Hand-over note: plunger dial indicator for workshop distributors

I visited a distributor who supplies training workshops and small machine shops. They want a low-priced plunger dial indicator for checking run-out and parallelism, and for comparing work with a master. They would take 30,000 a year.

What they need:
- Range of at least 10 mm, read to 0.01 mm. Marks at least 1 mm apart, and the whole millimetres visible at a glance.
- Error within 0.02 mm over 10 mm at 20 °C. The reading must agree within 0.01 mm whether the tip is going in or coming out.
- Measuring force between 0.3 and 2 N, with the tip pointing any way.
- Zero can be set anywhere round the dial with two fingers, and stays there in handling.
- Dial head no more than 60 mm across. Weight no more than 150 g, because light stands sag.

It must fit what they already own:
- Stands with a clamp sleeve for an 8 mm h6 stem. The sleeve is 10 mm long and sits right under the dial.
- Stands with a 5.5 mm fork and an M6 bolt. They need a rear lug with a 6.5 mm hole, at least 11 mm behind the back.
- Standard contact points, thread M2.5 × 0.45, with studs up to 5 mm long.

How it gets treated: apprentices let the tip snap out from full travel all day. They push it home with up to 100 N, and knock it sideways with up to 50 N. Use is dry, but with damp hands.

Price: factory cost no more than 9 euros.

Our side: we are a small gear and turned-parts shop. The finest gear hob we own is module 0.3, and this price won't pay for finer tooling. Our assemblers are not watchmakers.

## Design

**What the brief fixes**

Heights are from the dial's centre; depths are toward the viewer from the gear plate's rear face.

1. **One pointer turn per millimetre.** That gives 100 marks. On a 22.7 mm radius they are 1.43 mm apart at their outer ends, and 1.31 mm at the inner ends of the short ones. With 2 mm a turn there would be 200 marks, and even at 27 mm radius, about all a 60 mm head allows, they would be 0.85 mm apart. A small counter hand, one turn in 10 mm, shows the whole millimetres. Its ten marks alone would look alike, so 0 to 9 run round them, anticlockwise as the hand does, and beyond its tip, where it covers none. The outer dial has a figure at every tenth mark, which also singles out zero.

2. **Travel of 10.5 mm.** The pointer rests 58° before the top, or 0.16 mm, so measuring starts clear of the stop. That leaves 0.34 mm beyond the 10 mm range.

**Magnifying with a module 0.3 hob**

3. **Two equal gear steps.** A rack on the spindle turns a 13-tooth pinion once in 13 × π × 0.3 = 12.252 mm, so the pointer needs a step-up of 12.25. In one step onto a 12-tooth pinion, that takes a 147-tooth wheel 44 mm across, its centre 23.9 mm from the pointer's. It would reach 46 mm from the dial's centre, where 30 mm is allowed. Two steps of 42:12 give exactly 12.25 with wheels of 12.95 mm, at the price of one more arbor. The ratio costs 0.002 mm over 10 mm.

4. **Counter drive.** Six leaves on the pointer's arbor drive a 60-tooth wheel. The leaves are too close to the 12-tooth gear for a hob to run out, so that gear is a separate piece, pressed on.

5. **Plain bearings.** Eight jewels would strain a 9 euro cost. Hardened pivots run in oiled, reamed brass holes of 0.65 and 0.8 mm instead.

6. **One hairspring against backlash.** It acts on the counter arbor, at the end of the train, and keeps the same flanks in contact both ways. It is wound half a turn at rest.

7. **Mesh set by turning the plate.** Casting and rack scatter must be taken up without a watchmaker. The gear plate turns in its recess, and slots at 19.6 mm radius let its screws move about 0.5 mm either way. The rack pinion sits 6.8 mm above the centre, so it swings 6.8 × 0.5 / 19.6 = 0.17 mm toward or away from the rack.

**A spindle that survives apprentices**

8. **Long guidance.** The spindle is 4.495 mm thick in a brass bush at the stem's foot, and 3.795 mm in a guide at the top of the case. Both bores are lapped in line to plug gauges, for 0.005 to 0.015 mm of play. H7 bores with 0.010 mm at the tightest would reach 0.027 mm. Side drag could then shift the rack 0.0135 mm either way, and on 20° flanks that moves the reading by 0.005 mm either way, which alone takes up the 0.01 mm allowed between in and out. The closer bores cost lapping time, but any spindle still fits any case. A cross pin in a slotted brass guide stops it turning.

9. **Clamping clear of the bearing.** The stem's bore is 4.8 mm, so a squeezed stem does not touch the spindle. The bush fills only the lowest 5 mm, below a 10 mm sleeve set right under the dial. It is bonded in, since pressing could swell the 1 mm wall round it out of h6.

10. **Return spring beside the spindle.** Twenty coils of 0.25 mm wire at 3.35 mm mean diameter give 0.051 N/mm. Stretched by 10.85 to 21.35 mm, they pull with 0.56 to 1.10 N.

11. **Soft stop outward, hard stop inward.** Snapping out releases about 0.83 N × 10.5 mm = 9 mJ, plus the spindle's weight. An O-ring of 1.5 mm cord under the top cap takes it. Inward, a step on the spindle meets the upper guide on about 4 mm², so 100 N gives 25 MPa.

12. **Sideways knocks.** With 50 N at the tip, 21 mm below the bush, the spindle sees 50 × 21 / 8.9 mm³ = 118 MPa. Held by the lug, the stem's root sees 50 × 39.3 / 19.2 mm³ = 102 MPa. The contact point's neck is only 1.9 mm thick and alone would see 50 × 7.5 / 0.67 mm³ = 560 MPa, so its tightened shoulder has to carry the moment.

**Zeroing without moving the counter**

13. **Two dials.** The counter sits 9.5 mm off centre, so a single turning dial would carry its scale away from its hand. The outer dial turns with the bezel and the inner one stays still. A bowed washer between them presses the inner one onto the plate and the outer one against the crystal.

14. **One O-ring instead of a clamp.** A greased ring squeezed by a tenth holds the setting. The bezel's bead snaps over it, so the ring also keeps the bezel on. A clamp screw would add pieces and cost.

**Weight**

15. **Aluminium case, zinc back.** The case is about 7.2 cm³. In zinc it would add 28 g and take the gauge from 130 to 158 g. Zinc is kept for the back, where the lug and all the holes are cast in.

**Making 30,000 a year**

- Case (A380): die cast with 2.5° core draft, then turned; both guide seats are reamed in line; powder coated with the fits masked.
- Back (zinc): die cast; a slide cores the lug; coated.
- Stem (303 stainless): turned; clamping diameter and spigot ground in one holding.
- Spindle (420 stainless): turned from tempered bar, tapped, rack hobbed on a flat. Only the exposed plunger is induction hardened, so the rack keeps its pitch. Then ground.
- Arbors (420): turned, hobbed where toothed, hardened, pivots ground.
- Wheels (C260 brass): blanked, reamed, hobbed. Centre gear (303): turned and hobbed.
- Plate and bridges (C260): blanked; bearings and pillar seats finished in a jig, since punched holes are no bearings.
- Guide: stamped and bent, slot milled afterwards.
- Bush, upper guide, pillars, posts (C360 brass): turned from bar.
- Collets and hand hubs: turned from C260, which rivets well. The hand hubs are nickel plated unmasked, and their 0.65 mm bores reamed afterwards.
- Cap (brass) and contact point (C45 steel): turned, chrome plated.
- Guide pin: cold headed, ground where it slides.
- Dials and hands (5052 aluminium): stamped and painted; the dials' marks and figures are engraved and filled with black paint.
- Bezel (ABS) and crystal (acrylic): moulded.
- Springs: coiled; the hairspring is phosphor bronze.
- Bought: M2 screws and washers in stainless steel, a 2 mm ball in hardened stainless steel, two O-rings.

**Assembly**

1. Bond the bush into the stem; press stem and upper guide into the case; lap both bores until the plug gauges fit.
2. Insert the spindle; fit buffer, cap, contact point and guide pin.
3. Build the gear train on its plate, fix the hairspring, screw on both bridges, and oil.
4. Wind the hairspring half a turn and pin it. Put the movement in from the front, set the mesh, tighten from behind, and pull the pin.
5. Fit the slotted guide and the return spring.
6. Lay on inner dial, washer and outer dial; press on both hands.
7. Fit the greased O-ring; snap on the bezel with its crystal; screw on the back.

**Check against the brief**

- Range and marks: met; 10.5 mm travel, marks at the closest 1.31 mm apart between centres and 1.07 mm between edges. Whole millimetres at a glance: not met at 9, to be tested for the rest. The counter's figures are 1.6 mm high, which is 14 minutes of arc at 400 mm. A good eye can read 5, but a glance needs more. With the outer zero at the top, the pointer's tail also hides nearly all of the 9 at every whole millimetre, so 9.00 must be told by the counter hand's place between 8 and 0. That is no glance: the tail must be shortened or the 9 moved clear of it.
- Error of 0.02 mm: to be tested. The ratio uses 0.002 mm; the hobbing decides the rest.
- Agreement in and out: to be tested. At the most play, 0.015 mm, side drag can shift the rack 0.0075 mm either way. That moves the reading by 0.0075 × tan 20° = 0.003 mm either way, and leaves about 0.004 mm of the 0.01 mm for the pivots, whose share is to be tested. So is whether a spindle with the least play, 0.005 mm, always slides freely.
- Force: to be tested; estimated at 0.44 to 1.44 N with friction and weight.
- Zero setting: full turn met; holding torque to be tested. At 10% squeeze, some moulded bezels will fall below that. A tighter ring would be too stiff for two fingers. So limits for the bezel's 49.3 mm ring seat, which the model doesn't have yet, must be worked out.
- Head and weight: met; 54 mm and 130 g.
- Stem, lug and thread: met. The stem is 8 h6 and stays cylindrical for 14.8 mm below the bezel, where the sleeve needs 10 mm. The hole is 11.5 mm behind the back, the lug is about 5 mm thick beyond its root fillets, and the spindle's thread is 6 mm deep.
- Snap-out: to be tested. The rack wheel's seat is only 1 mm long; it should hold about 146 N mm against 107.
- 100 N push: to be tested. It tries to drive the upper guide out of its press fit and, in a stem clamp, to pull the case off the stem. The least grip of both fits must be calculated first.
- 50 N sideways: to be tested. A loose contact point could bend at its neck, and the bowed spindle may press the rack into its pinion. Before release, we must settle the point's tightening torque, and compare the spindle's bow with the clearance in the mesh.
- Damp hands: to be tested. Spindle and stem are stainless, cap and contact point plated, case and back painted. Apprentices won't wipe a bearing-steel ball, so ball and screws are stainless too, the ball hardened, for slightly more money.
- Cost: not costed.
- Assemblers who are not watchmakers: not shown. They must try soldering the hairspring and entering three pivots at once in the centre bridge.

Weak spots that stay open:
- There is no inward buffer, so a sharp blow on the tip reaches the teeth. One must be added, or the teeth be shown to bear the blow.
- The back is not sealed, and the return spring behind it is bare steel. It needs a gasket or a stainless spring.
- Plate and centre bridge need hole positions within 0.04 mm, closer than a usual jig holds. A finer jig must be made and proven.

Before the model that follows is released, the hidden 9 and the weak spots must be dealt with, the open tests be passed and the cost be worked out.

design.py (build123d, millimetres) builds the pieces and their assembly, and ends with product, the parts list, where each made piece names the folder of its shop programs. Its other words: bodies: what moves as one, the first standing still; joins: how the copies of a body hold; joints: a tree, each at 0 in the pose drawn; holds_by: the pair that keeps a setting, or hand, or load; stops: copies that meet at the end of a range; couples: gears, screws, belts and cables; springs: their two ends; order: each copy with the way it comes from, and how far; show: about six seconds of the product at work; stands: false if it is held, hung or bolted down; mounted: what a wall, door or bench holds; yearly: how many are made in a year; spec: the ratings, loads, sizes and flows of such a product; tolerances: datums, sizes and fits that matter, by piece. Part 1 of 2:

FILE: design.py
"""Plunger dial indicator, 0-10 mm by 0.01 mm."""
from math import acos, atan2, copysign, cos, degrees, pi, radians, sin, sqrt, tan

from build123d import *


def polar(r, angle, centre=(0, 0)):
    return centre[0] + r * cos(radians(angle)), centre[1] + r * sin(radians(angle))


# Fits, on the diameter, and the small screws
PLAY, PIVOT_PLAY, LAPPED_PLAY, TIGHT, FINE_TIGHT = 0.03, 0.015, 0.005, 0.03, 0.02
M2, M2_PITCH, M2_CLEAR, M2_SINK, WASHER_T = 2, 0.4, 2.4, 4.5, 0.3

# Along the spindle: heights from the centre of the dial
SPINDLE_D, SPINDLE_FOOT, SPINDLE_TOP, EDGE = 4.5, -56.8, 26.1, 0.15
TAIL_D, STEP_Y, RELIEF_D, RELIEF_W = 3.8, 9.5, 3.5, 0.8  # the step to the thinner tail is the inward stop
TRAVEL = 10.5  # 10 of range, with spare at both ends
STEM_D, STEM_END, STEM_NOSE_D, STEM_NOSE = 8, -43.3, 7.1, 1.5  # 8 h6, the clamping stem of ISO 463
SEAT_D, SEAT_L, SHOULDER, SPOT_D = 6.5, 5, 25, 8.2  # stem and upper guide in the case
STEM_BORE, BUSH_D, BUSH_L, BUSH_LEAD = 4.8, 6, 5, 0.4  # the bush is bonded, so that the stem stays h6
COLLAR_D, TOP_SHOULDER = 7.2, 24  # of the upper guide
CAP_D, CAP_H, CAP_TOP_D, CAP_KNURL, CAP_RIBS, CAP_BOSS_D, CAP_BOSS = 7.4, 7.1, 6.4, 6.3, 38, 6.8, 1.9
BUFFER_BORE, BUFFER_CORD = 3.5, 1.5  # under the cap: it takes up the whole blow when the spindle is let go
POINT_D, POINT_KNURL, POINT_RIBS, POINT_L, CONE_D, CONE_END_D = 4.8, 2.8, 36, 7.1, 4.3, 2.5
LIP_D = 2.65  # before it is crimped
KNURL_DEPTH, KNURL_W, BALL_D, BALL_OUT = 0.2, 0.28, 2, 0.4
STUD_D, STUD_PITCH, STUD_L, STUD_RELIEF, STUD_ROOT, STUD_HOLE = 2.5, 0.45, 4.5, 1, 1.9, 6  # M2.5 contact thread of ISO 463
PIN_Y, PIN_D, PIN_L, PIN_HEX, PIN_HEAD = 2, 2, 8.3, 3, 1.3
PIN_THREAD, PIN_PITCH, PIN_STUD, PIN_HOLE = 2, 0.25, 2.1, 2.5

# Gear train: the rack pinion turns once in 12.252 mm, and 42 : 12 twice steps that up 12.25 times to the pointer.
# Six leaves on the pointer's arbor take the counter round once in ten turns, against the hairspring.
MODULE, PRESSURE, BACKLASH = 0.3, 20, 0.015  # the finest hob, which needs the intermediate arbor
RACK_LINE, RACK_GAPS, RACK_LEAD, RACK_RUNOUT = 1.65, 16, 2.5, 0.5
RACK_GEAR, PINION, WHEEL = dict(teeth=13, shift=0.4, d=4.7), dict(teeth=12, shift=0.4, d=4.4), dict(teeth=42, shift=-0.4, d=12.95)
LEAVES, COUNTER_WHEEL = dict(teeth=6, shift=0.65, d=2.62), dict(teeth=60, shift=-1.74, d=17.35)  # shifted to mesh at the counter's offset
COUNTER_OFFSET, COUNTER_ANGLE = 9.5, 250
CENTRES = MODULE * (WHEEL["teeth"] + PINION["teeth"]) / 2
ARBOR_X = RACK_LINE + MODULE * (RACK_GEAR["teeth"] / 2 + RACK_GEAR["shift"])
ARBOR_Y = sqrt(CENTRES**2 - (CENTRES - ARBOR_X)**2)
CENTRE, RACK_AT, MIDDLE_AT, COUNTER_AT = (0, 0), (ARBOR_X, ARBOR_Y), (CENTRES, 0), polar(COUNTER_OFFSET, COUNTER_ANGLE)
RACK_PITCH, RACK_FLAT, RACK_DEPTH = pi * MODULE, RACK_LINE + MODULE, 2.25 * MODULE
RACK_TOP = ARBOR_Y + RACK_LEAD * RACK_PITCH
RACK_FOOT = RACK_TOP - RACK_GAPS * RACK_PITCH

# Movement: places on the dial, and levels from the plate's rear face toward the viewer
AXIS_Z = -8  # the spindle's axis
PLATE_D, PLATE_T, BRIDGE_T, BRIDGE_R, BRIDGE_NOSE, RACK_NOSE = 45.5, 2, 1, 3, 2.2, 1.3
PIVOT_D, FINE_PIVOT_D, PIVOT_LEAD, OIL_SINK, END_SHAKE = 0.8, 0.65, 0.1, 0.3, 0.1
JIG_POSITION = 0.04  # the zone that bearings and pillar seats keep to, so that plate and centre bridge line up
FIRST_Z, MIDDLE_Z, COUNTER_WHEEL_Z = -3.6, -0.9, -2.1  # the wheels' rear faces
WHEEL_T, WHEEL_BORE, RACK_WHEEL_T, RACK_WHEEL_BORE = 0.5, 2.4, 1, 2  # the rack wheel bears the whole train's inertia
WHEEL_HOLES, WHEEL_RIM, WHEEL_HUB_R = 4, 1.6, 2.3
RACK_ARBOR_D, ARBOR_D, ARBOR_NECK, RACK_FACE, LEAF_FACE = 3, 2.2, 1.3, 3.4, 1
GEAR_FACE, GEAR_BORE, GEAR_Z = 1.2, 1.2, -1.35
COLLET = dict(d=3.4, height=1.4, grip=WHEEL_T, shank=WHEEL_BORE, head=3, bore=1.5)
SHORT, LONG, PILLAR_D, SPIGOT_D, SPIGOT_L, PILLAR_TAP = 3.9, 10.6, 4, 3, 0.7, 4.2
CENTRE_PILLARS = [(-14.6, -6.5), (10, -9)]
RACK_PILLARS = [(14.3, 6.6), (12.6, 12.6)]
GUIDE_PILLARS = [(-13.4, 3.5), (-13.4, 11)]
GUIDE_X, GUIDE_T, GUIDE_FOOT, GUIDE_TOP, GUIDE_Y = -9.2, 0.8, -16.2, -11, (-1, 15.5)
TOOL_HOLE, TOOL_HOLES = 2, [(-8, -9), (8, 9)]  # a pin in the first holds the hairspring wound; a pin spanner in both sets the mesh
POST_AT, POST_D, POST_SPIGOT, POST_PIN, POST_NECK, POST_HEAD_D, POST_HEAD = (-6, -16.6), 3.6, 1.8, 1.5, 3.8, 2.4, 0.6
SPRING_D, SPRING_WIRE, SPRING_COILS, SPRING_FREE = 3.6, 0.25, 20, 6  # lengths between the pins that it is hooked on
HAIR_T, HAIR_H, HAIR_R, HAIR_GROWTH, HAIR_HALVES = 0.1, 0.4, 2.2, 1.1, 15  # its turns widen outward, so that they stay apart when wound
HAIR_HOOK, HAIR_HOOK_R, HOOK_HOLE, HAIR_EYE, HAIR_PRELOAD, HAIR_POSE, SOLDER = 0.7, 0.3, 0.6, 180, 180, 110, 0.02
SPIGOT_IN, POST_Z, STUD_Z = PLATE_T - 0.05, -SHORT - BRIDGE_T, COUNTER_WHEEL_Z + 2 * WHEEL_T
SLOT_W, SLOT_Y = PIN_D + PLAY, (PIN_Y - 0.8, PIN_Y + TRAVEL + 0.8)  # the pin never meets its ends
SPRING_Y = (POST_AT[1] + POST_PIN / 2, PIN_Y - PIN_D / 2)
SPRING_L = SPRING_Y[1] - SPRING_Y[0]
HAIR_Z, HOOK_Z = COUNTER_WHEEL_Z - (COLLET["height"] + HAIR_H) / 2, WHEEL_T + COLLET["height"] / 2
HAIR_RADII = [HAIR_R * HAIR_GROWTH**n for n in range(HAIR_HALVES + 1)]
HAIR_START = (HAIR_R - HAIR_HOOK_R - HAIR_HOOK, HAIR_HOOK_R)
HAIR_SHIFT = sum((b - a) * (-1)**n for n, (a, b) in enumerate(zip(HAIR_RADII, HAIR_RADII[1:])))  # of its last arc's centre
EYE_R = (POST_PIN + HAIR_T) / 2 + SOLDER
STUD_AT = polar(HAIR_RADII[-1] + EYE_R, HAIR_POSE + 90, polar(HAIR_SHIFT, HAIR_POSE, COUNTER_AT))
PLATE_SEATS = CENTRE_PILLARS + GUIDE_PILLARS + RACK_PILLARS + [STUD_AT]
PLATE_PIVOTS = {CENTRE: PIVOT_D, RACK_AT: PIVOT_D, MIDDLE_AT: FINE_PIVOT_D, COUNTER_AT: PIVOT_D}
CENTRE_BRIDGE = dict(pillars=CENTRE_PILLARS, pivots=[CENTRE, MIDDLE_AT, COUNTER_AT], pivot_d=FINE_PIVOT_D, posts=[POST_AT])
RACK_BRIDGE = dict(pillars=RACK_PILLARS, pivots=[RACK_AT], pivot_d=PIVOT_D, posts=[])

# Case and back
CASE_D, CASE_REAR, CASE_RIM, RECESS_D = 51, -14, 1.5, PLATE_D + 0.1
CASE_BORE, CORE_DRAFT, CORE_R, CAST_STOCK = 45.7, 2.5, 1.5, 0.4
NECK_D, NECK_Z, GROOVE_D, GROOVE_W = 48.5, -3.4, 46.6, 1.8
RING_BORE, RING_CORD, RING_Z = 46.5, 1.5, -1.3  # squeezed by a tenth, so that two fingers turn the bezel
PAD_W, PAD_Y, BOSS_D, BOSS_TAP = 10, 19.6, 4.8, 5
BACK_SCREWS = [polar(21.8, a) for a in (60, 120, 240, 300)]
PLATE_SCREWS = [polar(19.6, a) for a in (0, 180)]  # their tips locate the inner dial
EAR_T, EAR_W, EAR_X, EAR_SLOT = 2, 8, 17.2, (3.2, M2_CLEAR)  # the slots let the plate turn into mesh
BACK_T, LUG_T, LUG_W, LUG_HOLE, LUG_REACH = 2, 5, 16, 6.5, 11.5  # lug of ISO 463

# Front: the bezel pulls off with its crystal, and leaves dials and hands on the case
BEZEL_D, BEZEL_TEETH_D, BEZEL_BORE, BEZEL_STEP_D = 52.4, 54, 49, 50.4
BEZEL_TEETH, TOOTH_ROOT, TOOTH_TIP, TOOTH_R, BEZEL_POSE = 44, 2.2, 1.6, 0.3, 2
BEZEL_FRONT, BEZEL_REAR, BEZEL_STEP, TOOTH_FRONT, DRAFT = 7.7, -3.3, 0.5, 6.5, 0.6
LEDGE_D, LEDGE_Z, RING_SEAT_D, BEAD_D, MOUTH_D = 48.3, 4.5, 49.3, 48.7, 49.8
TAB_W, TAB_R = 1.5, 23.5
CRYSTAL_BORE, CRYSTAL_FACE_D = 45.4, 47.8
CRYSTAL_D, CRYSTAL_Z, CRYSTAL_T, CRYSTAL_BEVEL = BEZEL_BORE - 0.1, 6.7, 1.5, 1
GATE_POCKET_D, GATE_SINK, GATE_POCKET_Z = 6, 0.6, LEDGE_Z + 1.2  # in the crystal's rim: it keeps the gate's scar off the bezel
GATE_POCKET_X = (CRYSTAL_D + GATE_POCKET_D) / 2 - GATE_SINK
DIAL_T, INNER_DIAL_D, OUTER_DIAL_D, OUTER_DIAL_Z, DIAL_HOLE, DIAL_PILOT = 0.5, 45, 48.1, 3.2, 1.6, 2.2
BOW_T, BOW_BORE, BOW_FREE = 0.3, 42.4, 20  # the spring washer between the dials, and the degrees that it is bent further
DIAL_WINDOW, SCALE_R, DIVISIONS, TICK, LONG_TICK, TICK_W = 32, 22.7, 100, 1.9, 3, 0.24
TICK_ANGLE, LONG_EVERY = 60, 5
TICK_DEPTH = TICK_W / 2 / tan(radians(TICK_ANGLE / 2))
COUNTER_R, COUNTER_DIVISIONS, COUNTER_TICK = 4, 10, 0.9
FIGURE_EVERY, FIGURE_H, FIGURE_R, COUNTER_FIGURE_H, COUNTER_FIGURE_R = 10, 1.8, 17.9, 1.4, 5.2  # heights between the strokes' middles
FIGURE_DEPTH, FIGURE_STEP = 0.1, 0.8  # the step from digit to digit, in heights
STROKES = [(0, 0.5), (0, 0), (0, -0.5), (-0.25, 0.25), (0.25, 0.25), (-0.25, -0.25), (0.25, -0.25)]  # three level and four upright, in heights
FIGURES = ["023456", "46", "01245", "01246", "1346", "01236", "012356", "046", "0123456", "012346"]  # the strokes that make 0 to 9
REST = 58  # degrees that the pointer rests before the top
POINTER = dict(tip=21, tail=8.8, boss=3.2, width=0.9, barb=1.2)
COUNTER_HAND = dict(tip=3.7, tail=3, boss=2.3, width=0.7, barb=0.85)
HAND_T, HAND_TIP, POINTER_Z, COUNTER_Z = 0.2, 0.3, 4.5, 3
HAND_SEAT_D, HAND_TIGHT, HAND_LAND, HAND_TAPER = 0.65, 0.012, 0.4, 1 / 10
RIVET_HEAD, RIVET_CLEAR = 0.2, 0.1  # a hub's rivet is counterbored past the hand, so that setting it spares the seat
HAND_RIVET = dict(grip=HAND_T, shank=1.5, head=2.1, bore=HAND_SEAT_D, relief=1)
POINTER_HUB, COUNTER_HUB = dict(d=2.9, height=1.2, **HAND_RIVET), dict(d=2, height=0.9, **HAND_RIVET)
DIAL_FACE, SKIRT_Z = PLATE_T + DIAL_T, OUTER_DIAL_Z + DIAL_T
TAB_Z = SKIRT_Z - 0.05
BOW_R = (OUTER_DIAL_D / 2)**2 / 2 / (OUTER_DIAL_Z - DIAL_FACE - BOW_T)

HEIGHT = -SPINDLE_FOOT + POINT_L + BALL_OUT  # of the dial's centre over the tip
BALL_Z = -POINT_L - BALL_OUT + BALL_D / 2
BALL_SEAT = BALL_Z + BALL_D / 2 * tan(radians(59 / 2))  # the ball bears on the cone of a 118 degree drill


def rod(d, z0, z1, mode=Mode.ADD):
    """A round step on the z axis."""
    with Locations((0, 0, (z0 + z1) / 2)):
        Cylinder(d / 2, abs(z1 - z0), mode=mode)


def turn(*points, mode=Mode.ADD):
    """Revolves a half section, given as (diameter, z), about the z axis."""
    return revolve(Face(Wire.make_polygon([(d / 2, 0, z) for d, z in points])), Axis.Z, mode=mode)


def holes(d, places):
    with Locations(*places):
        Hole(d / 2)


def core_depth(pitch, depth):
    """How deep a blind thread is drilled."""
    return depth + 1.6 * pitch


def tapped_hole(d, pitch, depth, point=140):
    """A blind thread down from z = 0, over its core hole and the drill's point."""
    core, floor = d - pitch, -core_depth(pitch, depth)
    return turn((0, 0), (d, 0), (d, -depth), (core, -depth), (core, floor), (0, floor - core / 2 / tan(radians(point / 2))), mode=Mode.PRIVATE)


def knurl(d, ribs, z0, z1):
    """A straight knurl."""
    with BuildSketch(Plane.XY.offset(z0), mode=Mode.PRIVATE) as grooves:
        with PolarLocations(d / 2, ribs):
            Polygon((-KNURL_DEPTH, 0), (0, -KNURL_W / 2), (0, KNURL_W / 2), align=None)
    extrude(grooves.sketch, z1 - z0, dir=(0, 0, 1), mode=Mode.SUBTRACT)


def gear(teeth, shift, d):
    """The face of an involute gear of outside diameter d, with a gap on +x."""
    pitch, alpha = MODULE * teeth / 2, radians(PRESSURE)
    base, root = pitch * cos(alpha), pitch + MODULE * (shift - 1.25)
    half = (MODULE * (pi / 2 + 2 * shift * tan(alpha)) - BACKLASH) / (2 * pitch) + tan(alpha) - alpha

    def flank(r, side):
        roll = acos(min(1, base / r))
        return polar(r, side * degrees(half - tan(roll) + roll))

    with BuildLine(mode=Mode.PRIVATE) as tooth:
        for side in (-1, 1):
            Spline(*[flank(base + (d / 2 - base) * share, side) for share in (0, 0.1, 0.3, 0.6, 1)])
            Line(flank(root, side), flank(base, side))
        Line(flank(d / 2, -1), flank(d / 2, 1))
        Line(flank(root, 1), Vector(flank(root, -1)).rotate(Axis.Z, 360 / teeth))
    return Face(Wire([edge.rotate(Axis.Z, (n + 0.5) * 360 / teeth) for n in range(teeth) for edge in tooth.edges()]))


def case_hollow():
    """The cored inside of the case: pads for stem and guide, bosses for the back, and two ears for the plate."""
    rear, front = CASE_REAR - CAST_STOCK, CASE_RIM + CAST_STOCK
    with BuildSketch(Plane.XY.offset(rear), mode=Mode.PRIVATE) as mouth:
        Circle(CASE_BORE / 2)
        with Locations(*BACK_SCREWS):
            Circle(BOSS_D / 2, mode=Mode.SUBTRACT)
        with GridLocations(0, 2 * PAD_Y + PAD_W, 1, 2):
            RectangleRounded(PAD_W, PAD_W, 1, mode=Mode.SUBTRACT)
        offset(amount=-CORE_R)
        offset(amount=CORE_R)
    with BuildSketch(Plane.XY.offset(-EAR_T), mode=Mode.PRIVATE) as ears:
        with GridLocations(2 * EAR_X + EAR_W, 0, 2, 1):
            RectangleRounded(EAR_W, EAR_W, 2.5)
        with Locations(*PLATE_SCREWS):
            SlotOverall(*EAR_SLOT, rotation=90, mode=Mode.SUBTRACT)
    with BuildPart(mode=Mode.PRIVATE) as hollow:
        extrude(mouth.sketch, front - rear, taper=CORE_DRAFT)
        extrude(ears.sketch, front + EAR_T, taper=-CORE_DRAFT, mode=Mode.SUBTRACT)
    return hollow.part


def make_case():
    with BuildPart() as case:
        turn((0, CASE_REAR), (CASE_D - 2 * EDGE, CASE_REAR), (CASE_D, CASE_REAR + EDGE), (CASE_D, NECK_Z), (NECK_D, NECK_Z),
             (NECK_D, CASE_RIM - 2 * EDGE), (NECK_D - 2 * EDGE, CASE_RIM), (RECESS_D, CASE_RIM), (RECESS_D, 0), (0, 0))
        low, high = RING_Z - GROOVE_W / 2, RING_Z + GROOVE_W / 2
        turn((GROOVE_D, low), (CASE_D, low), (CASE_D, high), (GROOVE_D, high), mode=Mode.SUBTRACT)
        add(case_hollow(), mode=Mode.SUBTRACT)
        for side, shoulder in ((-1, SHOULDER), (1, TOP_SHOULDER)):
            with Locations(Plane((0, side * CASE_D / 2, AXIS_Z), z_dir=(0, side, 0))):
                CounterBoreHole(SEAT_D / 2, SPOT_D / 2, CASE_D / 2 - shoulder, depth=CASE_D / 4)
        thread = tapped_hole(M2, M2_PITCH, BOSS_TAP)
        with Locations(*[Pos(x, y, CASE_REAR) * Rot(X=180) for x, y in BACK_SCREWS]):
            add(thread, mode=Mode.SUBTRACT)
    return case.part


def make_back():
    eye = (0, BACK_T + LUG_REACH)
    with BuildPart() as back:
        with BuildSketch(Plane.YZ):
            with BuildLine():
                x, y = polar(LUG_W / 2, 5, eye)
                Polyline((x, y), (x + 1, BACK_T), (-x - 1, BACK_T), (-x, y))
                ThreePointArc((x, y), polar(LUG_W / 2, 90, eye), (-x, y))
            make_face()
        extrude(amount=LUG_T / 2, both=True)
        draft(back.faces().filter_by(Axis.X), Plane.XY.offset(BACK_T), 1)
        with BuildSketch():
            Circle(CASE_D / 2)
        extrude(amount=BACK_T, taper=1.5)
        fillet(back.edges().filter_by_position(Axis.Z, BACK_T - 0.01, BACK_T + 0.01), 0.8)
        with Locations(*[(x, y, BACK_T) for x, y in BACK_SCREWS]):
            CounterSinkHole(M2_CLEAR / 2, M2_SINK / 2, counter_sink_angle=90)
        with Locations(Plane((0, *eye), z_dir=(1, 0, 0))):
            Hole(LUG_HOLE / 2)
    return back.part


# Half sections, from the free end to the shoulder at z = 0: spigots for case and plate, the contact thread and its heads
STOP_FACE, COLLAR_END = (TOP_SHOULDER - y for y in (STEP_Y + TRAVEL, SPINDLE_TOP - BUFFER_CORD))  # in the upper guide
STEM_SEAT, GUIDE_SEAT = ([(SEAT_D - 0.3, z), (SEAT_D + FINE_TIGHT, z - 0.4), (SEAT_D + FINE_TIGHT, 0)] for z in (SEAT_L, STOP_FACE))
SPIGOT = [(SPIGOT_D - 0.1, SPIGOT_IN), (SPIGOT_D + TIGHT, SPIGOT_IN - EDGE), (SPIGOT_D + TIGHT, 0)]
POST_FOOT = [(POST_SPIGOT - 0.1, BRIDGE_T), (POST_SPIGOT + TIGHT, BRIDGE_T - 0.1), (POST_SPIGOT + TIGHT, 0)]
STUD = [(STUD_ROOT, STUD_L), (STUD_D, STUD_L - 0.3), (STUD_D, STUD_RELIEF), (STUD_ROOT, STUD_RELIEF), (STUD_ROOT, 0)]
CAP_SHOULDER = [(CAP_BOSS_D - 2 * EDGE, 0), (CAP_BOSS_D, -EDGE), (CAP_BOSS_D, -CAP_BOSS), (CAP_D - 2 * EDGE, -CAP_BOSS), (CAP_D, -CAP_BOSS - EDGE)]
POINT_SHOULDER = [(POINT_D - 2 * EDGE, 0), (POINT_D, -EDGE)]
CAP_CROWN = [(CAP_TOP_D - 2 * EDGE, -CAP_H), (CAP_TOP_D, EDGE - CAP_H), (CAP_TOP_D, -CAP_KNURL - EDGE), (CAP_D, EDGE - CAP_KNURL)]


def make_stem():
    end = STEM_END + SHOULDER
    with BuildPart() as stem:
        turn((STEM_BORE, SEAT_L), *STEM_SEAT, (STEM_D, 0), (STEM_D, end + STEM_NOSE), (STEM_NOSE_D, end), (STEM_BORE, end))
        rod(BUSH_D, end, end + BUSH_L, Mode.SUBTRACT)
    return stem.part

def make_bush():
    with BuildPart() as bush:
        rod(BUSH_D - PLAY, 0, BUSH_L)
        chamfer(bush.edges().sort_by(Axis.Z)[-1], EDGE)
        with Locations(Rot(X=180)):  # the lead-in for the spindle's step
            CounterSinkHole(SPINDLE_D / 2, SPINDLE_D / 2 + BUSH_LEAD, counter_sink_angle=90)
    return bush.part


def make_upper_guide():
    with BuildPart() as guide:
        turn((TAIL_D, STOP_FACE), *GUIDE_SEAT, (COLLAR_D, 0), (COLLAR_D, COLLAR_END), (TAIL_D, COLLAR_END))
    return guide.part

def make_spindle():
    body, slope = SPINDLE_D - LAPPED_PLAY, tan(radians(PRESSURE))
    mouth = (RACK_PITCH / 2 + BACKLASH) / 2 + MODULE * slope
    floor = mouth - RACK_DEPTH * slope
    with BuildPart() as spindle:
        rod(body, SPINDLE_FOOT, STEP_Y)
        rod(RELIEF_D, STEP_Y, STEP_Y + RELIEF_W)
        rod(TAIL_D - LAPPED_PLAY, STEP_Y + RELIEF_W, SPINDLE_TOP)
        rims = spindle.edges().filter_by(GeomType.CIRCLE).sort_by(Axis.Z)
        chamfer([rims[0], rims[-1]], EDGE)
        with BuildSketch(Plane.XZ):
            with Locations((RACK_FLAT, (RACK_TOP + RACK_FOOT) / 2)):
                Rectangle(1, RACK_TOP - RACK_FOOT + 2 * RACK_RUNOUT, align=(Align.MIN, Align.CENTER))
                with GridLocations(0, RACK_PITCH, 1, RACK_GAPS):
                    Polygon((0, mouth), (-RACK_DEPTH, floor), (-RACK_DEPTH, -floor), (0, -mouth), align=None)
        extrude(amount=SPINDLE_D, both=True, mode=Mode.SUBTRACT)
        end_thread, pin_thread = tapped_hole(STUD_D, STUD_PITCH, STUD_HOLE), tapped_hole(PIN_THREAD, PIN_PITCH, PIN_HOLE, 180)
        with Locations(Pos(Z=SPINDLE_TOP), Pos(Z=SPINDLE_FOOT) * Rot(X=180)):
            add(end_thread, mode=Mode.SUBTRACT)
        with Locations(Pos(-body / 2, 0, PIN_Y) * Rot(Y=-90)):
            add(pin_thread, mode=Mode.SUBTRACT)
    return spindle.part


def make_cap():
    with BuildPart() as cap:
        turn((0, STUD_L), *STUD, *CAP_SHOULDER, *CAP_CROWN[::-1], (0, -CAP_H))
        knurl(CAP_D, CAP_RIBS, -CAP_H, 0)
    return cap.part


def make_contact_point(crimped=True):
    mouth, lip = (BALL_Z, CONE_END_D) if crimped else (-POINT_L, LIP_D)
    with BuildPart() as point:
        turn((0, STUD_L), *STUD, *POINT_SHOULDER, (POINT_D, -POINT_KNURL), (CONE_D, -POINT_KNURL - EDGE), (lip, -POINT_L), (0, -POINT_L))
        turn((0, mouth), (BALL_D, mouth), (BALL_D, BALL_SEAT), (0, BALL_SEAT + BALL_D / 2 / tan(radians(59))), mode=Mode.SUBTRACT)
        if crimped:
            with Locations((0, 0, BALL_Z)):
                Sphere(BALL_D / 2, arc_size2=0, align=None, mode=Mode.SUBTRACT)
            knurl(POINT_D, POINT_RIBS, -POINT_KNURL - EDGE, 0)
    return point.part


def make_guide_pin():
    with BuildPart() as pin:
        with BuildSketch():
            RegularPolygon(PIN_HEX / 2, 6, major_radius=False)
        extrude(amount=-PIN_HEAD)
        rod(PIN_THREAD - 0.65 * PIN_PITCH, 0, PIN_PITCH)
        rod(PIN_THREAD, PIN_PITCH, PIN_STUD)
        rod(PIN_D, -PIN_L, -PIN_HEAD)
        chamfer(pin.edges().sort_by(Axis.Z)[0], EDGE)
    return pin.part


def make_guide():
    outer, inner = (GUIDE_X, -SHORT), (GUIDE_X - GUIDE_T, -SHORT - GUIDE_T)
    with BuildPart() as guide:
        with BuildSketch(Plane.XZ.offset(-GUIDE_Y[0])) as section:
            Polygon(outer, (GUIDE_X, GUIDE_TOP), (inner[0], GUIDE_TOP), inner, (GUIDE_FOOT, inner[1]), (GUIDE_FOOT, -SHORT), align=None)
            fillet(section.vertices().sort_by_distance((*inner, 0))[0], GUIDE_T)
            fillet(section.vertices().sort_by_distance((*outer, 0))[0], 2 * GUIDE_T)
        extrude(amount=GUIDE_Y[0] - GUIDE_Y[1])
        fillet(guide.edges().filter_by(Axis.Z).group_by(Axis.X)[0], BRIDGE_R)
        fillet(guide.edges().filter_by(Axis.X).group_by(Axis.Z)[0], GUIDE_T)
        holes(M2_CLEAR, GUIDE_PILLARS)
        with BuildSketch(Plane.YZ):
            SlotCenterPoint((sum(SLOT_Y) / 2, AXIS_Z), (SLOT_Y[1], AXIS_Z), SLOT_W)
        extrude(amount=GUIDE_FOOT, mode=Mode.SUBTRACT)
    return guide.part


def make_return_spring():
    with BuildPart() as spring:
        rod(SPRING_D, 0, SPRING_L)
        Hole(SPRING_D / 2 - SPRING_WIRE)
    return spring.part


def pillar(d, length):
    turn((0, SPIGOT_IN), *SPIGOT, (d, 0), (d, -length), (0, -length))


def make_spring_post():
    neck, head = AXIS_Z - POST_Z + POST_NECK / 2, AXIS_Z - POST_Z - POST_NECK / 2
    with BuildPart() as post:
        turn((0, BRIDGE_T), *POST_FOOT, (POST_D, 0), (POST_D, neck), (0, neck))
        rod(POST_PIN, head, neck)
        rod(POST_HEAD_D, head - POST_HEAD, head)
    return post.part


def make_hairspring_stud():
    with BuildPart() as stud:
        pillar(POST_D, -STUD_Z)
        rod(POST_PIN, HAIR_Z - HAIR_H, STUD_Z)
        chamfer(stud.edges().sort_by(Axis.Z)[0], EDGE)
    return stud.part


def make_hairspring():
    """A hook in the collet, half turns clockwise outward, a quarter turn, and there an eye round the stud."""
    with BuildPart() as spring:
        with BuildLine() as path:
            hook = PolarLine(HAIR_START, HAIR_HOOK, 0)
            arc = JernArc(hook @ 1, hook % 1, HAIR_HOOK_R, -90)
            for r in HAIR_RADII:
                arc = JernArc(arc @ 1, arc % 1, r, -90 if r == HAIR_RADII[-1] else -180)
            JernArc(arc @ 1, arc % 1, EYE_R, HAIR_EYE)
        with BuildSketch(Plane.YZ.offset(HAIR_START[0])):
            with Locations((HAIR_START[1], HAIR_H / 2)):
                Rectangle(HAIR_T, HAIR_H)
        sweep(path=path.wire())
    return spring.part


def pivot_hole(d, place):
    """A bearing, with an oil sink in the face that it is drilled from."""
    with Locations(place):
        CounterSinkHole(d / 2, d / 2 + OIL_SINK, counter_sink_angle=90)


def make_main_plate():
    with BuildPart() as plate:
        rod(PLATE_D, 0, PLATE_T)
        holes(SPIGOT_D, PLATE_SEATS)
        holes(M2, PLATE_SCREWS)
        holes(TOOL_HOLE, TOOL_HOLES)
        for at, d in PLATE_PIVOTS.items():
            pivot_hole(d, (*at, PLATE_T))
    return plate.part


def make_guide_pillar():
    with BuildPart() as piece:
        pillar(PILLAR_D, SHORT)
        Hole(M2 / 2)
    return piece.part


def make_short_pillar():
    with BuildPart() as piece:
        pillar(PILLAR_D, SHORT)
        rod(SPIGOT_D - PLAY, -SHORT - SPIGOT_L, -SHORT)  # locates the bridge
        Hole(M2 / 2)
    return piece.part


def make_long_pillar():
    with BuildPart() as piece:
        pillar(PILLAR_D, LONG)
        rod(SPIGOT_D - PLAY, -LONG - SPIGOT_L, -LONG)  # locates the bridge
        thread = tapped_hole(M2, M2_PITCH, PILLAR_TAP)
        with Locations(Pos(Z=-LONG - SPIGOT_L) * Rot(X=180)):
            add(thread, mode=Mode.SUBTRACT)
    return piece.part


def bridge(nose, pillars, pivots, pivot_d, posts):
    with BuildPart() as piece:
        with BuildSketch():
            with Locations(*pillars):
                Circle(BRIDGE_R)
            with Locations(*pivots, *posts):
                Circle(nose)
            make_hull()
        extrude(amount=BRIDGE_T)
        holes(SPIGOT_D, pillars)
        for at in posts:
            holes(POST_SPIGOT, [at])
        for at in pivots:
            pivot_hole(pivot_d, Pos(*at) * Rot(X=180))
    return piece.part


def make_centre_bridge():
    return bridge(BRIDGE_NOSE, **CENTRE_BRIDGE)


def make_rack_bridge():
    return bridge(RACK_NOSE, **RACK_BRIDGE)  # its nose passes the rack on the way in


def journal(d, tip, shoulder):
    """Half section of a pivot, from its chamfered tip to its shoulder."""
    d -= PIVOT_PLAY
    return [(d - 2 * PIVOT_LEAD, tip), (d, tip + copysign(PIVOT_LEAD, shoulder - tip)), (d, shoulder)]


def hand_seat(level, height):
    """The taper that leads a hub on, the land that grips it, the shoulder that stops it, and the journal under it."""
    base, tip, d = level + HAND_T + RIVET_CLEAR, level + HAND_T + height - EDGE, HAND_SEAT_D + HAND_TIGHT
    return [(d - HAND_TAPER * (tip - base - HAND_LAND), tip), (d, base + HAND_LAND), (d, base), (PIVOT_D - PIVOT_PLAY, base), (PIVOT_D - PIVOT_PLAY, -END_SHAKE)]


def wheel_seat(bore, face, shoulder):
    """A neck, a lead-in, and the seat on which a wheel or collet is pressed up to its shoulder."""
    neck, d = bore - 0.2, bore + FINE_TIGHT
    return [(neck, -END_SHAKE), (neck, face + RIVET_HEAD), (d, face), (d, shoulder)]


# Each arbor: the half sections of its ground ends, from the tips inward, the diameter between them, and its teeth as (gear, front, rear)
PLATE_TIP, SHORT_END = PLATE_T - OIL_SINK, journal(FINE_PIVOT_D, POST_Z, END_SHAKE - SHORT)
WHEEL_SEAT = wheel_seat(RACK_WHEEL_BORE, FIRST_Z + RACK_WHEEL_T, FIRST_Z)
MIDDLE_SEAT, COUNTER_SEAT = (wheel_seat(COLLET["bore"], z + WHEEL_T, z - COLLET["height"]) for z in (MIDDLE_Z, COUNTER_WHEEL_Z))
GEAR_SEAT = [(GEAR_BORE - 0.1, -END_SHAKE), (GEAR_BORE + FINE_TIGHT, -END_SHAKE - EDGE), (GEAR_BORE + FINE_TIGHT, GEAR_Z)]
RACK_ARBOR = dict(front=journal(PIVOT_D, PLATE_TIP, -END_SHAKE) + WHEEL_SEAT, d=RACK_ARBOR_D, rear=journal(PIVOT_D, -LONG - BRIDGE_T, END_SHAKE - LONG),
                  teeth=(RACK_GEAR, AXIS_Z + RACK_FACE / 2, AXIS_Z - RACK_FACE / 2))
MIDDLE_ARBOR = dict(front=journal(FINE_PIVOT_D, PLATE_TIP, -END_SHAKE) + MIDDLE_SEAT, d=ARBOR_NECK, rear=SHORT_END,
                    teeth=(PINION, MIDDLE_Z - COLLET["height"], FIRST_Z - END_SHAKE))
CENTRE_ARBOR = dict(front=hand_seat(POINTER_Z, POINTER_HUB["height"]) + GEAR_SEAT, d=ARBOR_NECK, rear=SHORT_END, teeth=(LEAVES, GEAR_Z, GEAR_Z - LEAF_FACE))
COUNTER_ARBOR = dict(front=hand_seat(COUNTER_Z, COUNTER_HUB["height"]) + COUNTER_SEAT, d=ARBOR_D, rear=SHORT_END, teeth=None)


def arbor(front, d, rear, teeth):
    with BuildPart() as piece:
        turn((0, front[0][1]), *front, (d, front[-1][1]), (d, rear[-1][1]), *rear[::-1], (0, rear[0][1]))
        if teeth:
            sizes, top, bottom = teeth
            extrude(Pos(Z=bottom) * gear(**sizes), top - bottom, dir=(0, 0, 1))
    return piece.part


def make_rack_pinion():
    return arbor(**RACK_ARBOR)


def make_intermediate_pinion():
    return arbor(**MIDDLE_ARBOR)


def make_centre_pinion():
    return arbor(**CENTRE_ARBOR)


def make_counter_arbor():
    return arbor(**COUNTER_ARBOR)


def make_centre_gear():
    # a piece of its own, so that the hob for the six leaves can run out
    with BuildPart() as piece:
        extrude(gear(**PINION), GEAR_FACE, dir=(0, 0, 1))
        Hole(GEAR_BORE / 2)
    return piece.part


def lightening(d):
    """The diameter and the places of the holes between a wheel's hub and its rim."""
    rim = d / 2 - WHEEL_RIM
    return round(rim - WHEEL_HUB_R, 1), [polar((rim + WHEEL_HUB_R) / 2, n * 360 / WHEEL_HOLES) for n in range(WHEEL_HOLES)]


def wheel(sizes, thickness=WHEEL_T, bore=WHEEL_BORE, lightened=True):
    with BuildPart() as piece:
        extrude(gear(**sizes), thickness, dir=(0, 0, 1))
        Hole(bore / 2)
        if lightened:
            holes(*lightening(sizes["d"]))
    return piece.part


def make_rack_wheel():
    return wheel(WHEEL, RACK_WHEEL_T, RACK_WHEEL_BORE, lightened=False)


def make_wheel():
    return wheel(WHEEL)


def make_counter_wheel():
    return wheel(COUNTER_WHEEL)


def hub(d, height, grip, shank, head, bore, riveted, relief=0):
    """Its shank passes through a hand or wheel that lies on z = 0; riveting swells it and spreads its end."""
    inside = relief or bore
    metal = RIVET_HEAD * (head**2 - inside**2) + grip * (shank**2 - inside**2)
    end = -RIVET_HEAD if riveted else grip - metal / ((shank - PLAY)**2 - inside**2)
    rod(d, grip, grip + height)
    rod(shank if riveted else shank - PLAY, end, grip)
    if riveted:
        rod(head, end, 0)
    Hole(bore / 2)
    if relief:
        rod(relief, end, grip + RIVET_CLEAR, Mode.SUBTRACT)


def make_collet(riveted=True):
    with BuildPart() as collet:
        hub(**COLLET, riveted=riveted)
        with Locations(Plane((COLLET["d"] / 2, 0, HOOK_Z), z_dir=(1, 0, 0))):  # takes the hairspring's hook
            Hole(HOOK_HOLE / 2, COLLET["d"] / 2)
    return collet.part


def make_pointer_hub(riveted=True):
    with BuildPart() as piece:
        hub(**POINTER_HUB, riveted=riveted)
        chamfer(piece.faces().sort_by(Axis.Z)[-1].edges(), EDGE)
    return piece.part


def make_counter_hub(riveted=True):
    with BuildPart() as piece:
        hub(**COUNTER_HUB, riveted=riveted)
        chamfer(piece.faces().sort_by(Axis.Z)[-1].edges(), EDGE)
    return piece.part


def hand(tip, tail, boss, width, barb):
    """A blade along +x, with an arrowhead on its tail."""
    half = [(tip, HAND_TIP / 2), (0, width / 2), (1.3 * barb - tail, width / 2), (0.8 * barb - tail, barb / 2), (-tail, HAND_TIP / 2)]
    with BuildPart() as piece:
        with BuildSketch():
            Polygon(*half, *[(x, -y) for x, y in reversed(half)], align=None)
            Circle(boss / 2)
        extrude(amount=HAND_T)
        Hole(HAND_RIVET["shank"] / 2)
    return piece.part


def make_pointer():
    return hand(**POINTER)


def make_counter_hand():
    return hand(**COUNTER_HAND)


def ticks(outer_r, length, count, start=0):
    """V grooves engraved in a dial's face, evenly round the present place."""
    section = Face(Wire.make_polygon([(0, -TICK_W / 2, DIAL_T), (0, 0, DIAL_T - TICK_DEPTH), (0, TICK_W / 2, DIAL_T)]))
    groove = extrude(section, length, dir=(-1, 0, 0), mode=Mode.PRIVATE)
    with PolarLocations(outer_r, count, start):
        add(groove, mode=Mode.SUBTRACT)


def figures(numbers, height, r, way, centre=CENTRE):
    """Upright numbers engraved in a dial's face, evenly round from the top: anticlockwise if way is 1, clockwise if it is -1."""
    level, upright = [], []
    for n, number in enumerate(numbers):
        x, y = polar(r, 90 + way * n * 360 / len(numbers), centre)
        for place, digit in enumerate(number):
            middle = x + (place - (len(number) - 1) / 2) * FIGURE_STEP * height
            for stroke in FIGURES[int(digit)]:
                across, up = STROKES[int(stroke)]
                (level if across == 0 else upright).append((middle + across * height, y + up * height))
    with BuildSketch(Plane.XY.offset(DIAL_T - FIGURE_DEPTH), mode=Mode.PRIVATE) as strokes:
        with Locations(*level):
            Rectangle(height / 2 + TICK_W, TICK_W)
        with Locations(*upright):
            Rectangle(TICK_W, height / 2 + TICK_W)
    extrude(strokes.sketch, DIAL_T, dir=(0, 0, 1), mode=Mode.SUBTRACT)


def keyed_ring(bore):
    """A ring that fits the bezel, with a notch for its tab"""
    with BuildSketch(mode=Mode.PRIVATE) as ring:
        Circle(OUTER_DIAL_D / 2)
        Circle(bore / 2, mode=Mode.SUBTRACT)
        with Locations((0, 0.1 - TAB_R)):
            Rectangle(TAB_W + 0.2, 1, align=(Align.CENTER, Align.MAX), mode=Mode.SUBTRACT)
    return ring.face()


def make_spring_washer():
    """Bowed: it holds the inner dial on the plate, and the outer dial against the crystal."""
    with BuildPart() as washer:
        extrude(keyed_ring(BOW_BORE), 1, dir=(0, 0, 1))
        with BuildSketch(Plane.XZ):
            with Locations((0, BOW_R + BOW_T)):
                Circle(BOW_R + BOW_T)
                Circle(BOW_R, mode=Mode.SUBTRACT)
        extrude(amount=OUTER_DIAL_D, both=True, mode=Mode.INTERSECT)
    return washer.part


def make_outer_dial():
    with BuildPart() as dial:
        extrude(keyed_ring(DIAL_WINDOW), DIAL_T, dir=(0, 0, 1))
        ticks(SCALE_R, TICK, DIVISIONS)
        ticks(SCALE_R, LONG_TICK, DIVISIONS // LONG_EVERY)
        figures([str(n) for n in range(0, DIVISIONS, FIGURE_EVERY)], FIGURE_H, FIGURE_R, -1)
    return dial.part

def make_inner_dial():
    d = 2 * COUNTER_R
    with BuildPart() as dial:
        rod(INNER_DIAL_D, 0, DIAL_T)
        holes(DIAL_HOLE, [CENTRE, COUNTER_AT])
        holes(DIAL_PILOT, PLATE_SCREWS)
        ring = turn((d - TICK_W, DIAL_T), (d, DIAL_T - TICK_DEPTH), (d + TICK_W, DIAL_T), mode=Mode.PRIVATE)
        with Locations(COUNTER_AT):
            add(ring, mode=Mode.SUBTRACT)
            ticks(COUNTER_R, COUNTER_TICK, COUNTER_DIVISIONS, 90)
        figures([str(n) for n in range(COUNTER_DIVISIONS)], COUNTER_FIGURE_H, COUNTER_FIGURE_R, 1, COUNTER_AT)
    return dial.part

def make_bezel():
    step_z = BEZEL_FRONT - BEZEL_STEP
    crown_d = BEZEL_D - 2 * (BEZEL_FRONT - BEZEL_REAR) * tan(radians(DRAFT))
    ledge = [(BEZEL_BORE, LEDGE_Z), (LEDGE_D + 0.05, LEDGE_Z), (LEDGE_D, TAB_Z), (LEDGE_D + 0.1, PLATE_T), (RING_SEAT_D - 0.1, CASE_RIM)]
    bead = [(RING_SEAT_D, RING_Z - 0.1), (BEAD_D, RING_Z - 0.6), (MOUTH_D, BEZEL_REAR)]  # snaps over the O-ring
    with BuildPart() as bezel:
        with BuildSketch(Plane.XY.offset(BEZEL_REAR)) as rim:
            Circle(BEZEL_D / 2)
            root, tip = BEZEL_D / 2 - TOOTH_R, BEZEL_TEETH_D / 2
            with PolarLocations(0, BEZEL_TEETH, 180 / BEZEL_TEETH):
                Polygon((root, -TOOTH_ROOT / 2), (tip, -TOOTH_TIP / 2), (tip, TOOTH_TIP / 2), (root, TOOTH_ROOT / 2), align=None)
            fillet(rim.vertices(), TOOTH_R)
        extrude(amount=TOOTH_FRONT - BEZEL_REAR)
        draft(bezel.faces().filter_by(Axis.Z, reverse=True), Plane.XY.offset(BEZEL_REAR), DRAFT)
        turn((0, TOOTH_FRONT), (crown_d, TOOTH_FRONT), (crown_d - 0.05, step_z), (BEZEL_STEP_D + 0.2, step_z), (BEZEL_STEP_D, BEZEL_FRONT), (0, BEZEL_FRONT))
        turn((0, BEZEL_FRONT), (BEZEL_BORE + 0.1, BEZEL_FRONT), *ledge, *bead, (0, BEZEL_REAR), mode=Mode.SUBTRACT)
        fillet(bezel.edges().filter_by(GeomType.CIRCLE).group_by(Axis.Z)[-2].sort_by(SortBy.RADIUS)[-1], 0.5)
        fillet(bezel.edges().filter_by(GeomType.CIRCLE).group_by(Axis.Z)[-1], 0.2)
        with Locations((0, -TAB_R, TAB_Z)):  # tab that keys outer dial and spring washer
            Box(TAB_W, 1, TAB_Z - DIAL_FACE - 0.1, align=(Align.CENTER, Align.MAX, Align.MAX))
    return bezel.part


def make_crystal():
    face = CRYSTAL_Z + CRYSTAL_T
    skirt = [(CRYSTAL_BORE, SKIRT_Z), (OUTER_DIAL_D, SKIRT_Z), (OUTER_DIAL_D + 0.05, LEDGE_Z), (CRYSTAL_D, LEDGE_Z)]
    with BuildPart() as crystal:
        turn((0, CRYSTAL_Z), (CRYSTAL_BORE - 0.1, CRYSTAL_Z), *skirt, (CRYSTAL_D - 0.07, face - CRYSTAL_BEVEL), (CRYSTAL_FACE_D, face), (0, face))
        fillet(crystal.edges().filter_by(GeomType.CIRCLE).sort_by(SortBy.RADIUS)[0], 0.4)
        with Locations((GATE_POCKET_X, 0)):
            rod(GATE_POCKET_D, SKIRT_Z, GATE_POCKET_Z, Mode.SUBTRACT)
    return crystal.part


def make_screw(length=4):
    """ISO 7045 M2."""
    with BuildPart() as screw:
        turn((0, -length), (1.5, -length), (M2, 0.25 - length), (M2, 0), (4, 0), (4, 0.7), (2.4, 1.6), (0, 1.6))
        with Locations((0, 0, 1.6), Pos(Z=1.6) * Rot(Z=90)):
            Box(2, 0.45, 1.8, mode=Mode.SUBTRACT)
    return screw.part


def make_plate_screw():
    return make_screw(5)


def make_washer():
    """ISO 7089 M2."""
    with BuildPart() as washer:
        rod(5, 0, WASHER_T)
        Hole(1.1)
    return washer.part


def make_back_screw():
    """ISO 10642 M2 x 6."""
    with BuildPart() as screw:
        turn((0, -6), (1.6, -6), (M2, -5.8), (M2, (M2 - M2_SINK) / 2), (M2_SINK, 0), (0, 0))
        with BuildSketch():
            RegularPolygon(0.65, 6, major_radius=False)
        extrude(amount=-0.9, mode=Mode.SUBTRACT)
    return screw.part


def make_ball():
    with BuildPart() as ball:
        Sphere(BALL_D / 2)
    return ball.part


def make_o_ring(bore=RING_BORE, cord=RING_CORD):
    with BuildPart() as ring:
        Torus((bore + cord) / 2, cord / 2)
    return ring.part


def make_buffer():
    return make_o_ring(BUFFER_BORE, BUFFER_CORD)


def on_face(at=CENTRE, z=0, angle=0):
    """A place in the dial's frame: x to the right, y up, z toward the viewer."""
    return Pos(Z=HEIGHT) * Rot(X=90) * Pos(*at, z) * Rot(Z=angle)


def on_axis(height, x=0):
    """A place on the spindle's axis."""
    return Pos(x, -AXIS_Z, HEIGHT + height)


def in_mesh(at, sizes, pinion_at, pinion):
    """The angle at which a wheel's teeth fall between those of its pinion."""
    toward = degrees(atan2(at[1] - pinion_at[1], at[0] - pinion_at[0]))
    return toward + 180 + (toward * pinion["teeth"] + 180) / sizes["teeth"]


if __name__ == "__main__":
    FLIP = Rot(X=180)
    HOOK_ANGLE = HAIR_POSE + degrees(atan2(HAIR_HOOK_R - HOOK_HOLE / 5, COLLET["d"] / 2))
    WHEELS = [(MIDDLE_AT, MIDDLE_Z), (COUNTER_AT, COUNTER_WHEEL_Z)]
    collet, screw, back_screw = make_collet(), make_screw(), make_back_screw()
    short_pillar, long_pillar, guide_pillar = make_short_pillar(), make_long_pillar(), make_guide_pillar()
    assembly = Compound(children=[
        on_face() * make_case(),  # Case-1
        on_face(z=CASE_REAR) * FLIP * make_back(),  # Back-1
        *[on_face(at, CASE_REAR - BACK_T) * FLIP * back_screw for at in BACK_SCREWS],  # Back screw
        on_axis(-SHOULDER) * make_stem(),  # Stem-1
        on_axis(STEM_END) * make_bush(),  # Bush-1
        on_axis(TOP_SHOULDER) * FLIP * make_upper_guide(),  # Upper guide-1
        on_axis(0) * make_spindle(),  # Spindle-1
        on_axis(SPINDLE_TOP - BUFFER_CORD / 2) * make_buffer(),  # Buffer-1
        on_axis(SPINDLE_TOP) * FLIP * make_cap(),  # Cap-1
        on_axis(SPINDLE_FOOT) * make_contact_point(),  # Contact point-1
        on_axis(SPINDLE_FOOT + BALL_Z) * make_ball(),  # Ball-1
        on_axis(PIN_Y, (LAPPED_PLAY - SPINDLE_D) / 2) * Rot(Y=90) * make_guide_pin(),  # Guide pin-1
        on_face() * make_guide(),  # Guide-1
        on_axis(SPRING_Y[0], POST_AT[0]) * make_return_spring(),  # Return spring-1
        on_face(POST_AT, POST_Z) * make_spring_post(),  # Spring post-1
        on_face() * make_main_plate(),  # Main plate-1
        *[on_face(at) * short_pillar for at in CENTRE_PILLARS],  # Short pillar
        *[on_face(at) * long_pillar for at in RACK_PILLARS],  # Long pillar
        *[on_face(at) * guide_pillar for at in GUIDE_PILLARS],  # Guide pillar
        on_face(z=-SHORT - BRIDGE_T) * make_centre_bridge(),  # Centre bridge-1
        on_face(z=-LONG - BRIDGE_T) * make_rack_bridge(),  # Rack bridge-1
        *[on_face(at, -SHORT - BRIDGE_T) * FLIP * screw for at in CENTRE_PILLARS],  # Screw
        *[on_face(at, -LONG - BRIDGE_T) * FLIP * screw for at in RACK_PILLARS],  # Screw
        *[on_face(at, -SHORT - GUIDE_T) * FLIP * screw for at in GUIDE_PILLARS],  # Screw
        *[on_face(at, -EAR_T) * FLIP * make_washer() for at in PLATE_SCREWS],  # Washer
        *[on_face(at, -EAR_T - WASHER_T) * FLIP * make_plate_screw() for at in PLATE_SCREWS],  # Plate screw
        on_face(RACK_AT) * make_rack_pinion(),  # Rack pinion-1
        on_face(MIDDLE_AT) * make_intermediate_pinion(),  # Intermediate pinion-1
        on_face() * make_centre_pinion(),  # Centre pinion-1
        on_face(z=GEAR_Z) * make_centre_gear(),  # Centre gear-1
        on_face(COUNTER_AT) * make_counter_arbor(),  # Counter arbor-1
        on_face(RACK_AT, FIRST_Z, in_mesh(RACK_AT, WHEEL, MIDDLE_AT, PINION)) * make_rack_wheel(),  # Rack wheel-1
        on_face(MIDDLE_AT, MIDDLE_Z, in_mesh(MIDDLE_AT, WHEEL, CENTRE, PINION)) * make_wheel(),  # Wheel-1
        on_face(COUNTER_AT, COUNTER_WHEEL_Z, in_mesh(COUNTER_AT, COUNTER_WHEEL, CENTRE, LEAVES)) * make_counter_wheel(),  # Counter wheel-1
        *[on_face(at, z + WHEEL_T, HOOK_ANGLE) * FLIP * collet for at, z in WHEELS],  # Collet
        on_face(COUNTER_AT, HAIR_Z, HAIR_POSE) * make_hairspring(),  # Hairspring-1
        on_face(STUD_AT) * make_hairspring_stud(),  # Hairspring stud-1
        on_face(z=PLATE_T) * make_inner_dial(),  # Inner dial-1
        on_face(z=RING_Z) * make_o_ring(),  # O-ring-1
        on_face(angle=BEZEL_POSE) * make_bezel(),  # Bezel-1
        on_face(z=DIAL_FACE, angle=BEZEL_POSE) * make_spring_washer(),  # Spring washer-1
        on_face(z=OUTER_DIAL_Z, angle=BEZEL_POSE) * make_outer_dial(),  # Outer dial-1
        on_face() * make_crystal(),  # Crystal-1
        on_face(z=POINTER_Z, angle=90 + REST) * make_pointer(),  # Pointer-1
        on_face(z=POINTER_Z) * make_pointer_hub(),  # Pointer hub-1
        on_face(COUNTER_AT, COUNTER_Z, 90 - REST / COUNTER_DIVISIONS) * make_counter_hand(),  # Counter hand-1
        on_face(COUNTER_AT, COUNTER_Z) * make_counter_hub(),  # Counter hub-1
    ])


def made(name, material, finish, **more):
    return {name: {"folder": name.lower().replace(" ", "_"), "material": material, "finish": finish, **more}}


def threaded(male, d, pitch, start, end):
    return {"male": male, "d": d, "pitch": pitch, "from": start, "to": end}


def spot(at=CENTRE, z=0):
    return list(on_face(at, z).position)


def pivot(name, at, turns):
    return {"name": name, "type": "hinge", "on": "frame", "moves": name, "at": spot(at), "axis": FRONT, "range": sorted([0, 360 * turns])}


def jigged(pillars, pivots, **_):
    """Size and position of the seats and bearings that the plate shares with a bridge."""
    return {"features": [{"at": [*at, BRIDGE_T / 2], "size": "H7", "position": JIG_POSITION} for at in pillars + pivots]}


def banded(size, *rounds):
    """A one-sided band on each (diameter, z), so that a fit never has less play than is drawn."""
    return {"features": [{"at": [0, 0, z], "d": d, "size": size} for d, z in rounds]}


def put(way, travel, *copies):
    return {"put": list(copies), "from": way, "travel": travel}


def group(name, first, *steps):
    return {"group": name, "steps": [{"put": [first]}, *steps]}


FRONT, REAR, UP, DOWN = [0, -1, 0], [0, 1, 0], [0, 0, 1], [0, 0, -1]
RACK_TURN, STEP_UP, STEP_DOWN = RACK_GEAR["teeth"] * RACK_PITCH, WHEEL["teeth"] / PINION["teeth"], LEAVES["teeth"] / COUNTER_WHEEL["teeth"]
POINTER_TURNS = TRAVEL / RACK_TURN * STEP_UP**2
POSTS = [f"{kind} pillar-{n}" for kind in ("Short", "Long", "Guide") for n in (1, 2)] + ["Hairspring stud-1"]
HAIR_ENDS = polar(EYE_R, HAIR_POSE - 90 + HAIR_EYE, STUD_AT), polar(HAIR_START[1], HAIR_POSE + 90, polar(HAIR_START[0], HAIR_POSE, COUNTER_AT))
STUD_THREAD = [threaded(True, STUD_D, STUD_PITCH, [0, 0, STUD_RELIEF], [0, 0, STUD_L])]

product = {
    "name": "Dial indicator 0-10 mm",
    "yearly": 30000,
    "pieces": {
        **made("Case", "aluminium A380", "light grey paint"),
        **made("Back", "zinc", "light grey paint"),
        **made("Stem", "stainless steel 303", "polished stainless steel"),
        **made("Bush", "brass C360", "brass"),
        **made("Upper guide", "brass C360", "brass"),
        **made("Spindle", "stainless steel 420", "polished stainless steel", threads=[
            threaded(False, STUD_D, STUD_PITCH, [0, 0, SPINDLE_TOP], [0, 0, SPINDLE_TOP - STUD_HOLE]),
            threaded(False, STUD_D, STUD_PITCH, [0, 0, SPINDLE_FOOT], [0, 0, SPINDLE_FOOT + STUD_HOLE]),
            threaded(False, PIN_THREAD, PIN_PITCH, [-SPINDLE_D / 2, 0, PIN_Y], [PIN_HOLE - SPINDLE_D / 2, 0, PIN_Y])]),
        **made("Cap", "brass C360", "chrome", threads=STUD_THREAD),
        **made("Contact point", "steel C45", "chrome", threads=STUD_THREAD, set=True),
        **made("Guide pin", "bolt steel 23MnB4", "nickel", threads=[threaded(True, PIN_THREAD, PIN_PITCH, [0, 0, PIN_PITCH], [0, 0, PIN_STUD])]),
        **made("Guide", "brass C260", "brass"),
        **made("Return spring", "spring steel", "steel"),
        **made("Spring post", "brass C360", "brass"),
        **made("Main plate", "brass C260", "brass"),
        **made("Short pillar", "brass C360", "brass"),
        **made("Long pillar", "brass C360", "brass"),
        **made("Guide pillar", "brass C360", "brass"),
        **made("Centre bridge", "brass C260", "brass"),
        **made("Rack bridge", "brass C260", "brass"),
        **made("Rack pinion", "stainless steel 420", "stainless steel"),
        **made("Intermediate pinion", "stainless steel 420", "stainless steel"),
        **made("Centre pinion", "stainless steel 420", "stainless steel"),
        **made("Centre gear", "stainless steel 303", "stainless steel"),
        **made("Counter arbor", "stainless steel 420", "stainless steel"),
        **made("Rack wheel", "brass C260", "brass"),
        **made("Wheel", "brass C260", "brass"),
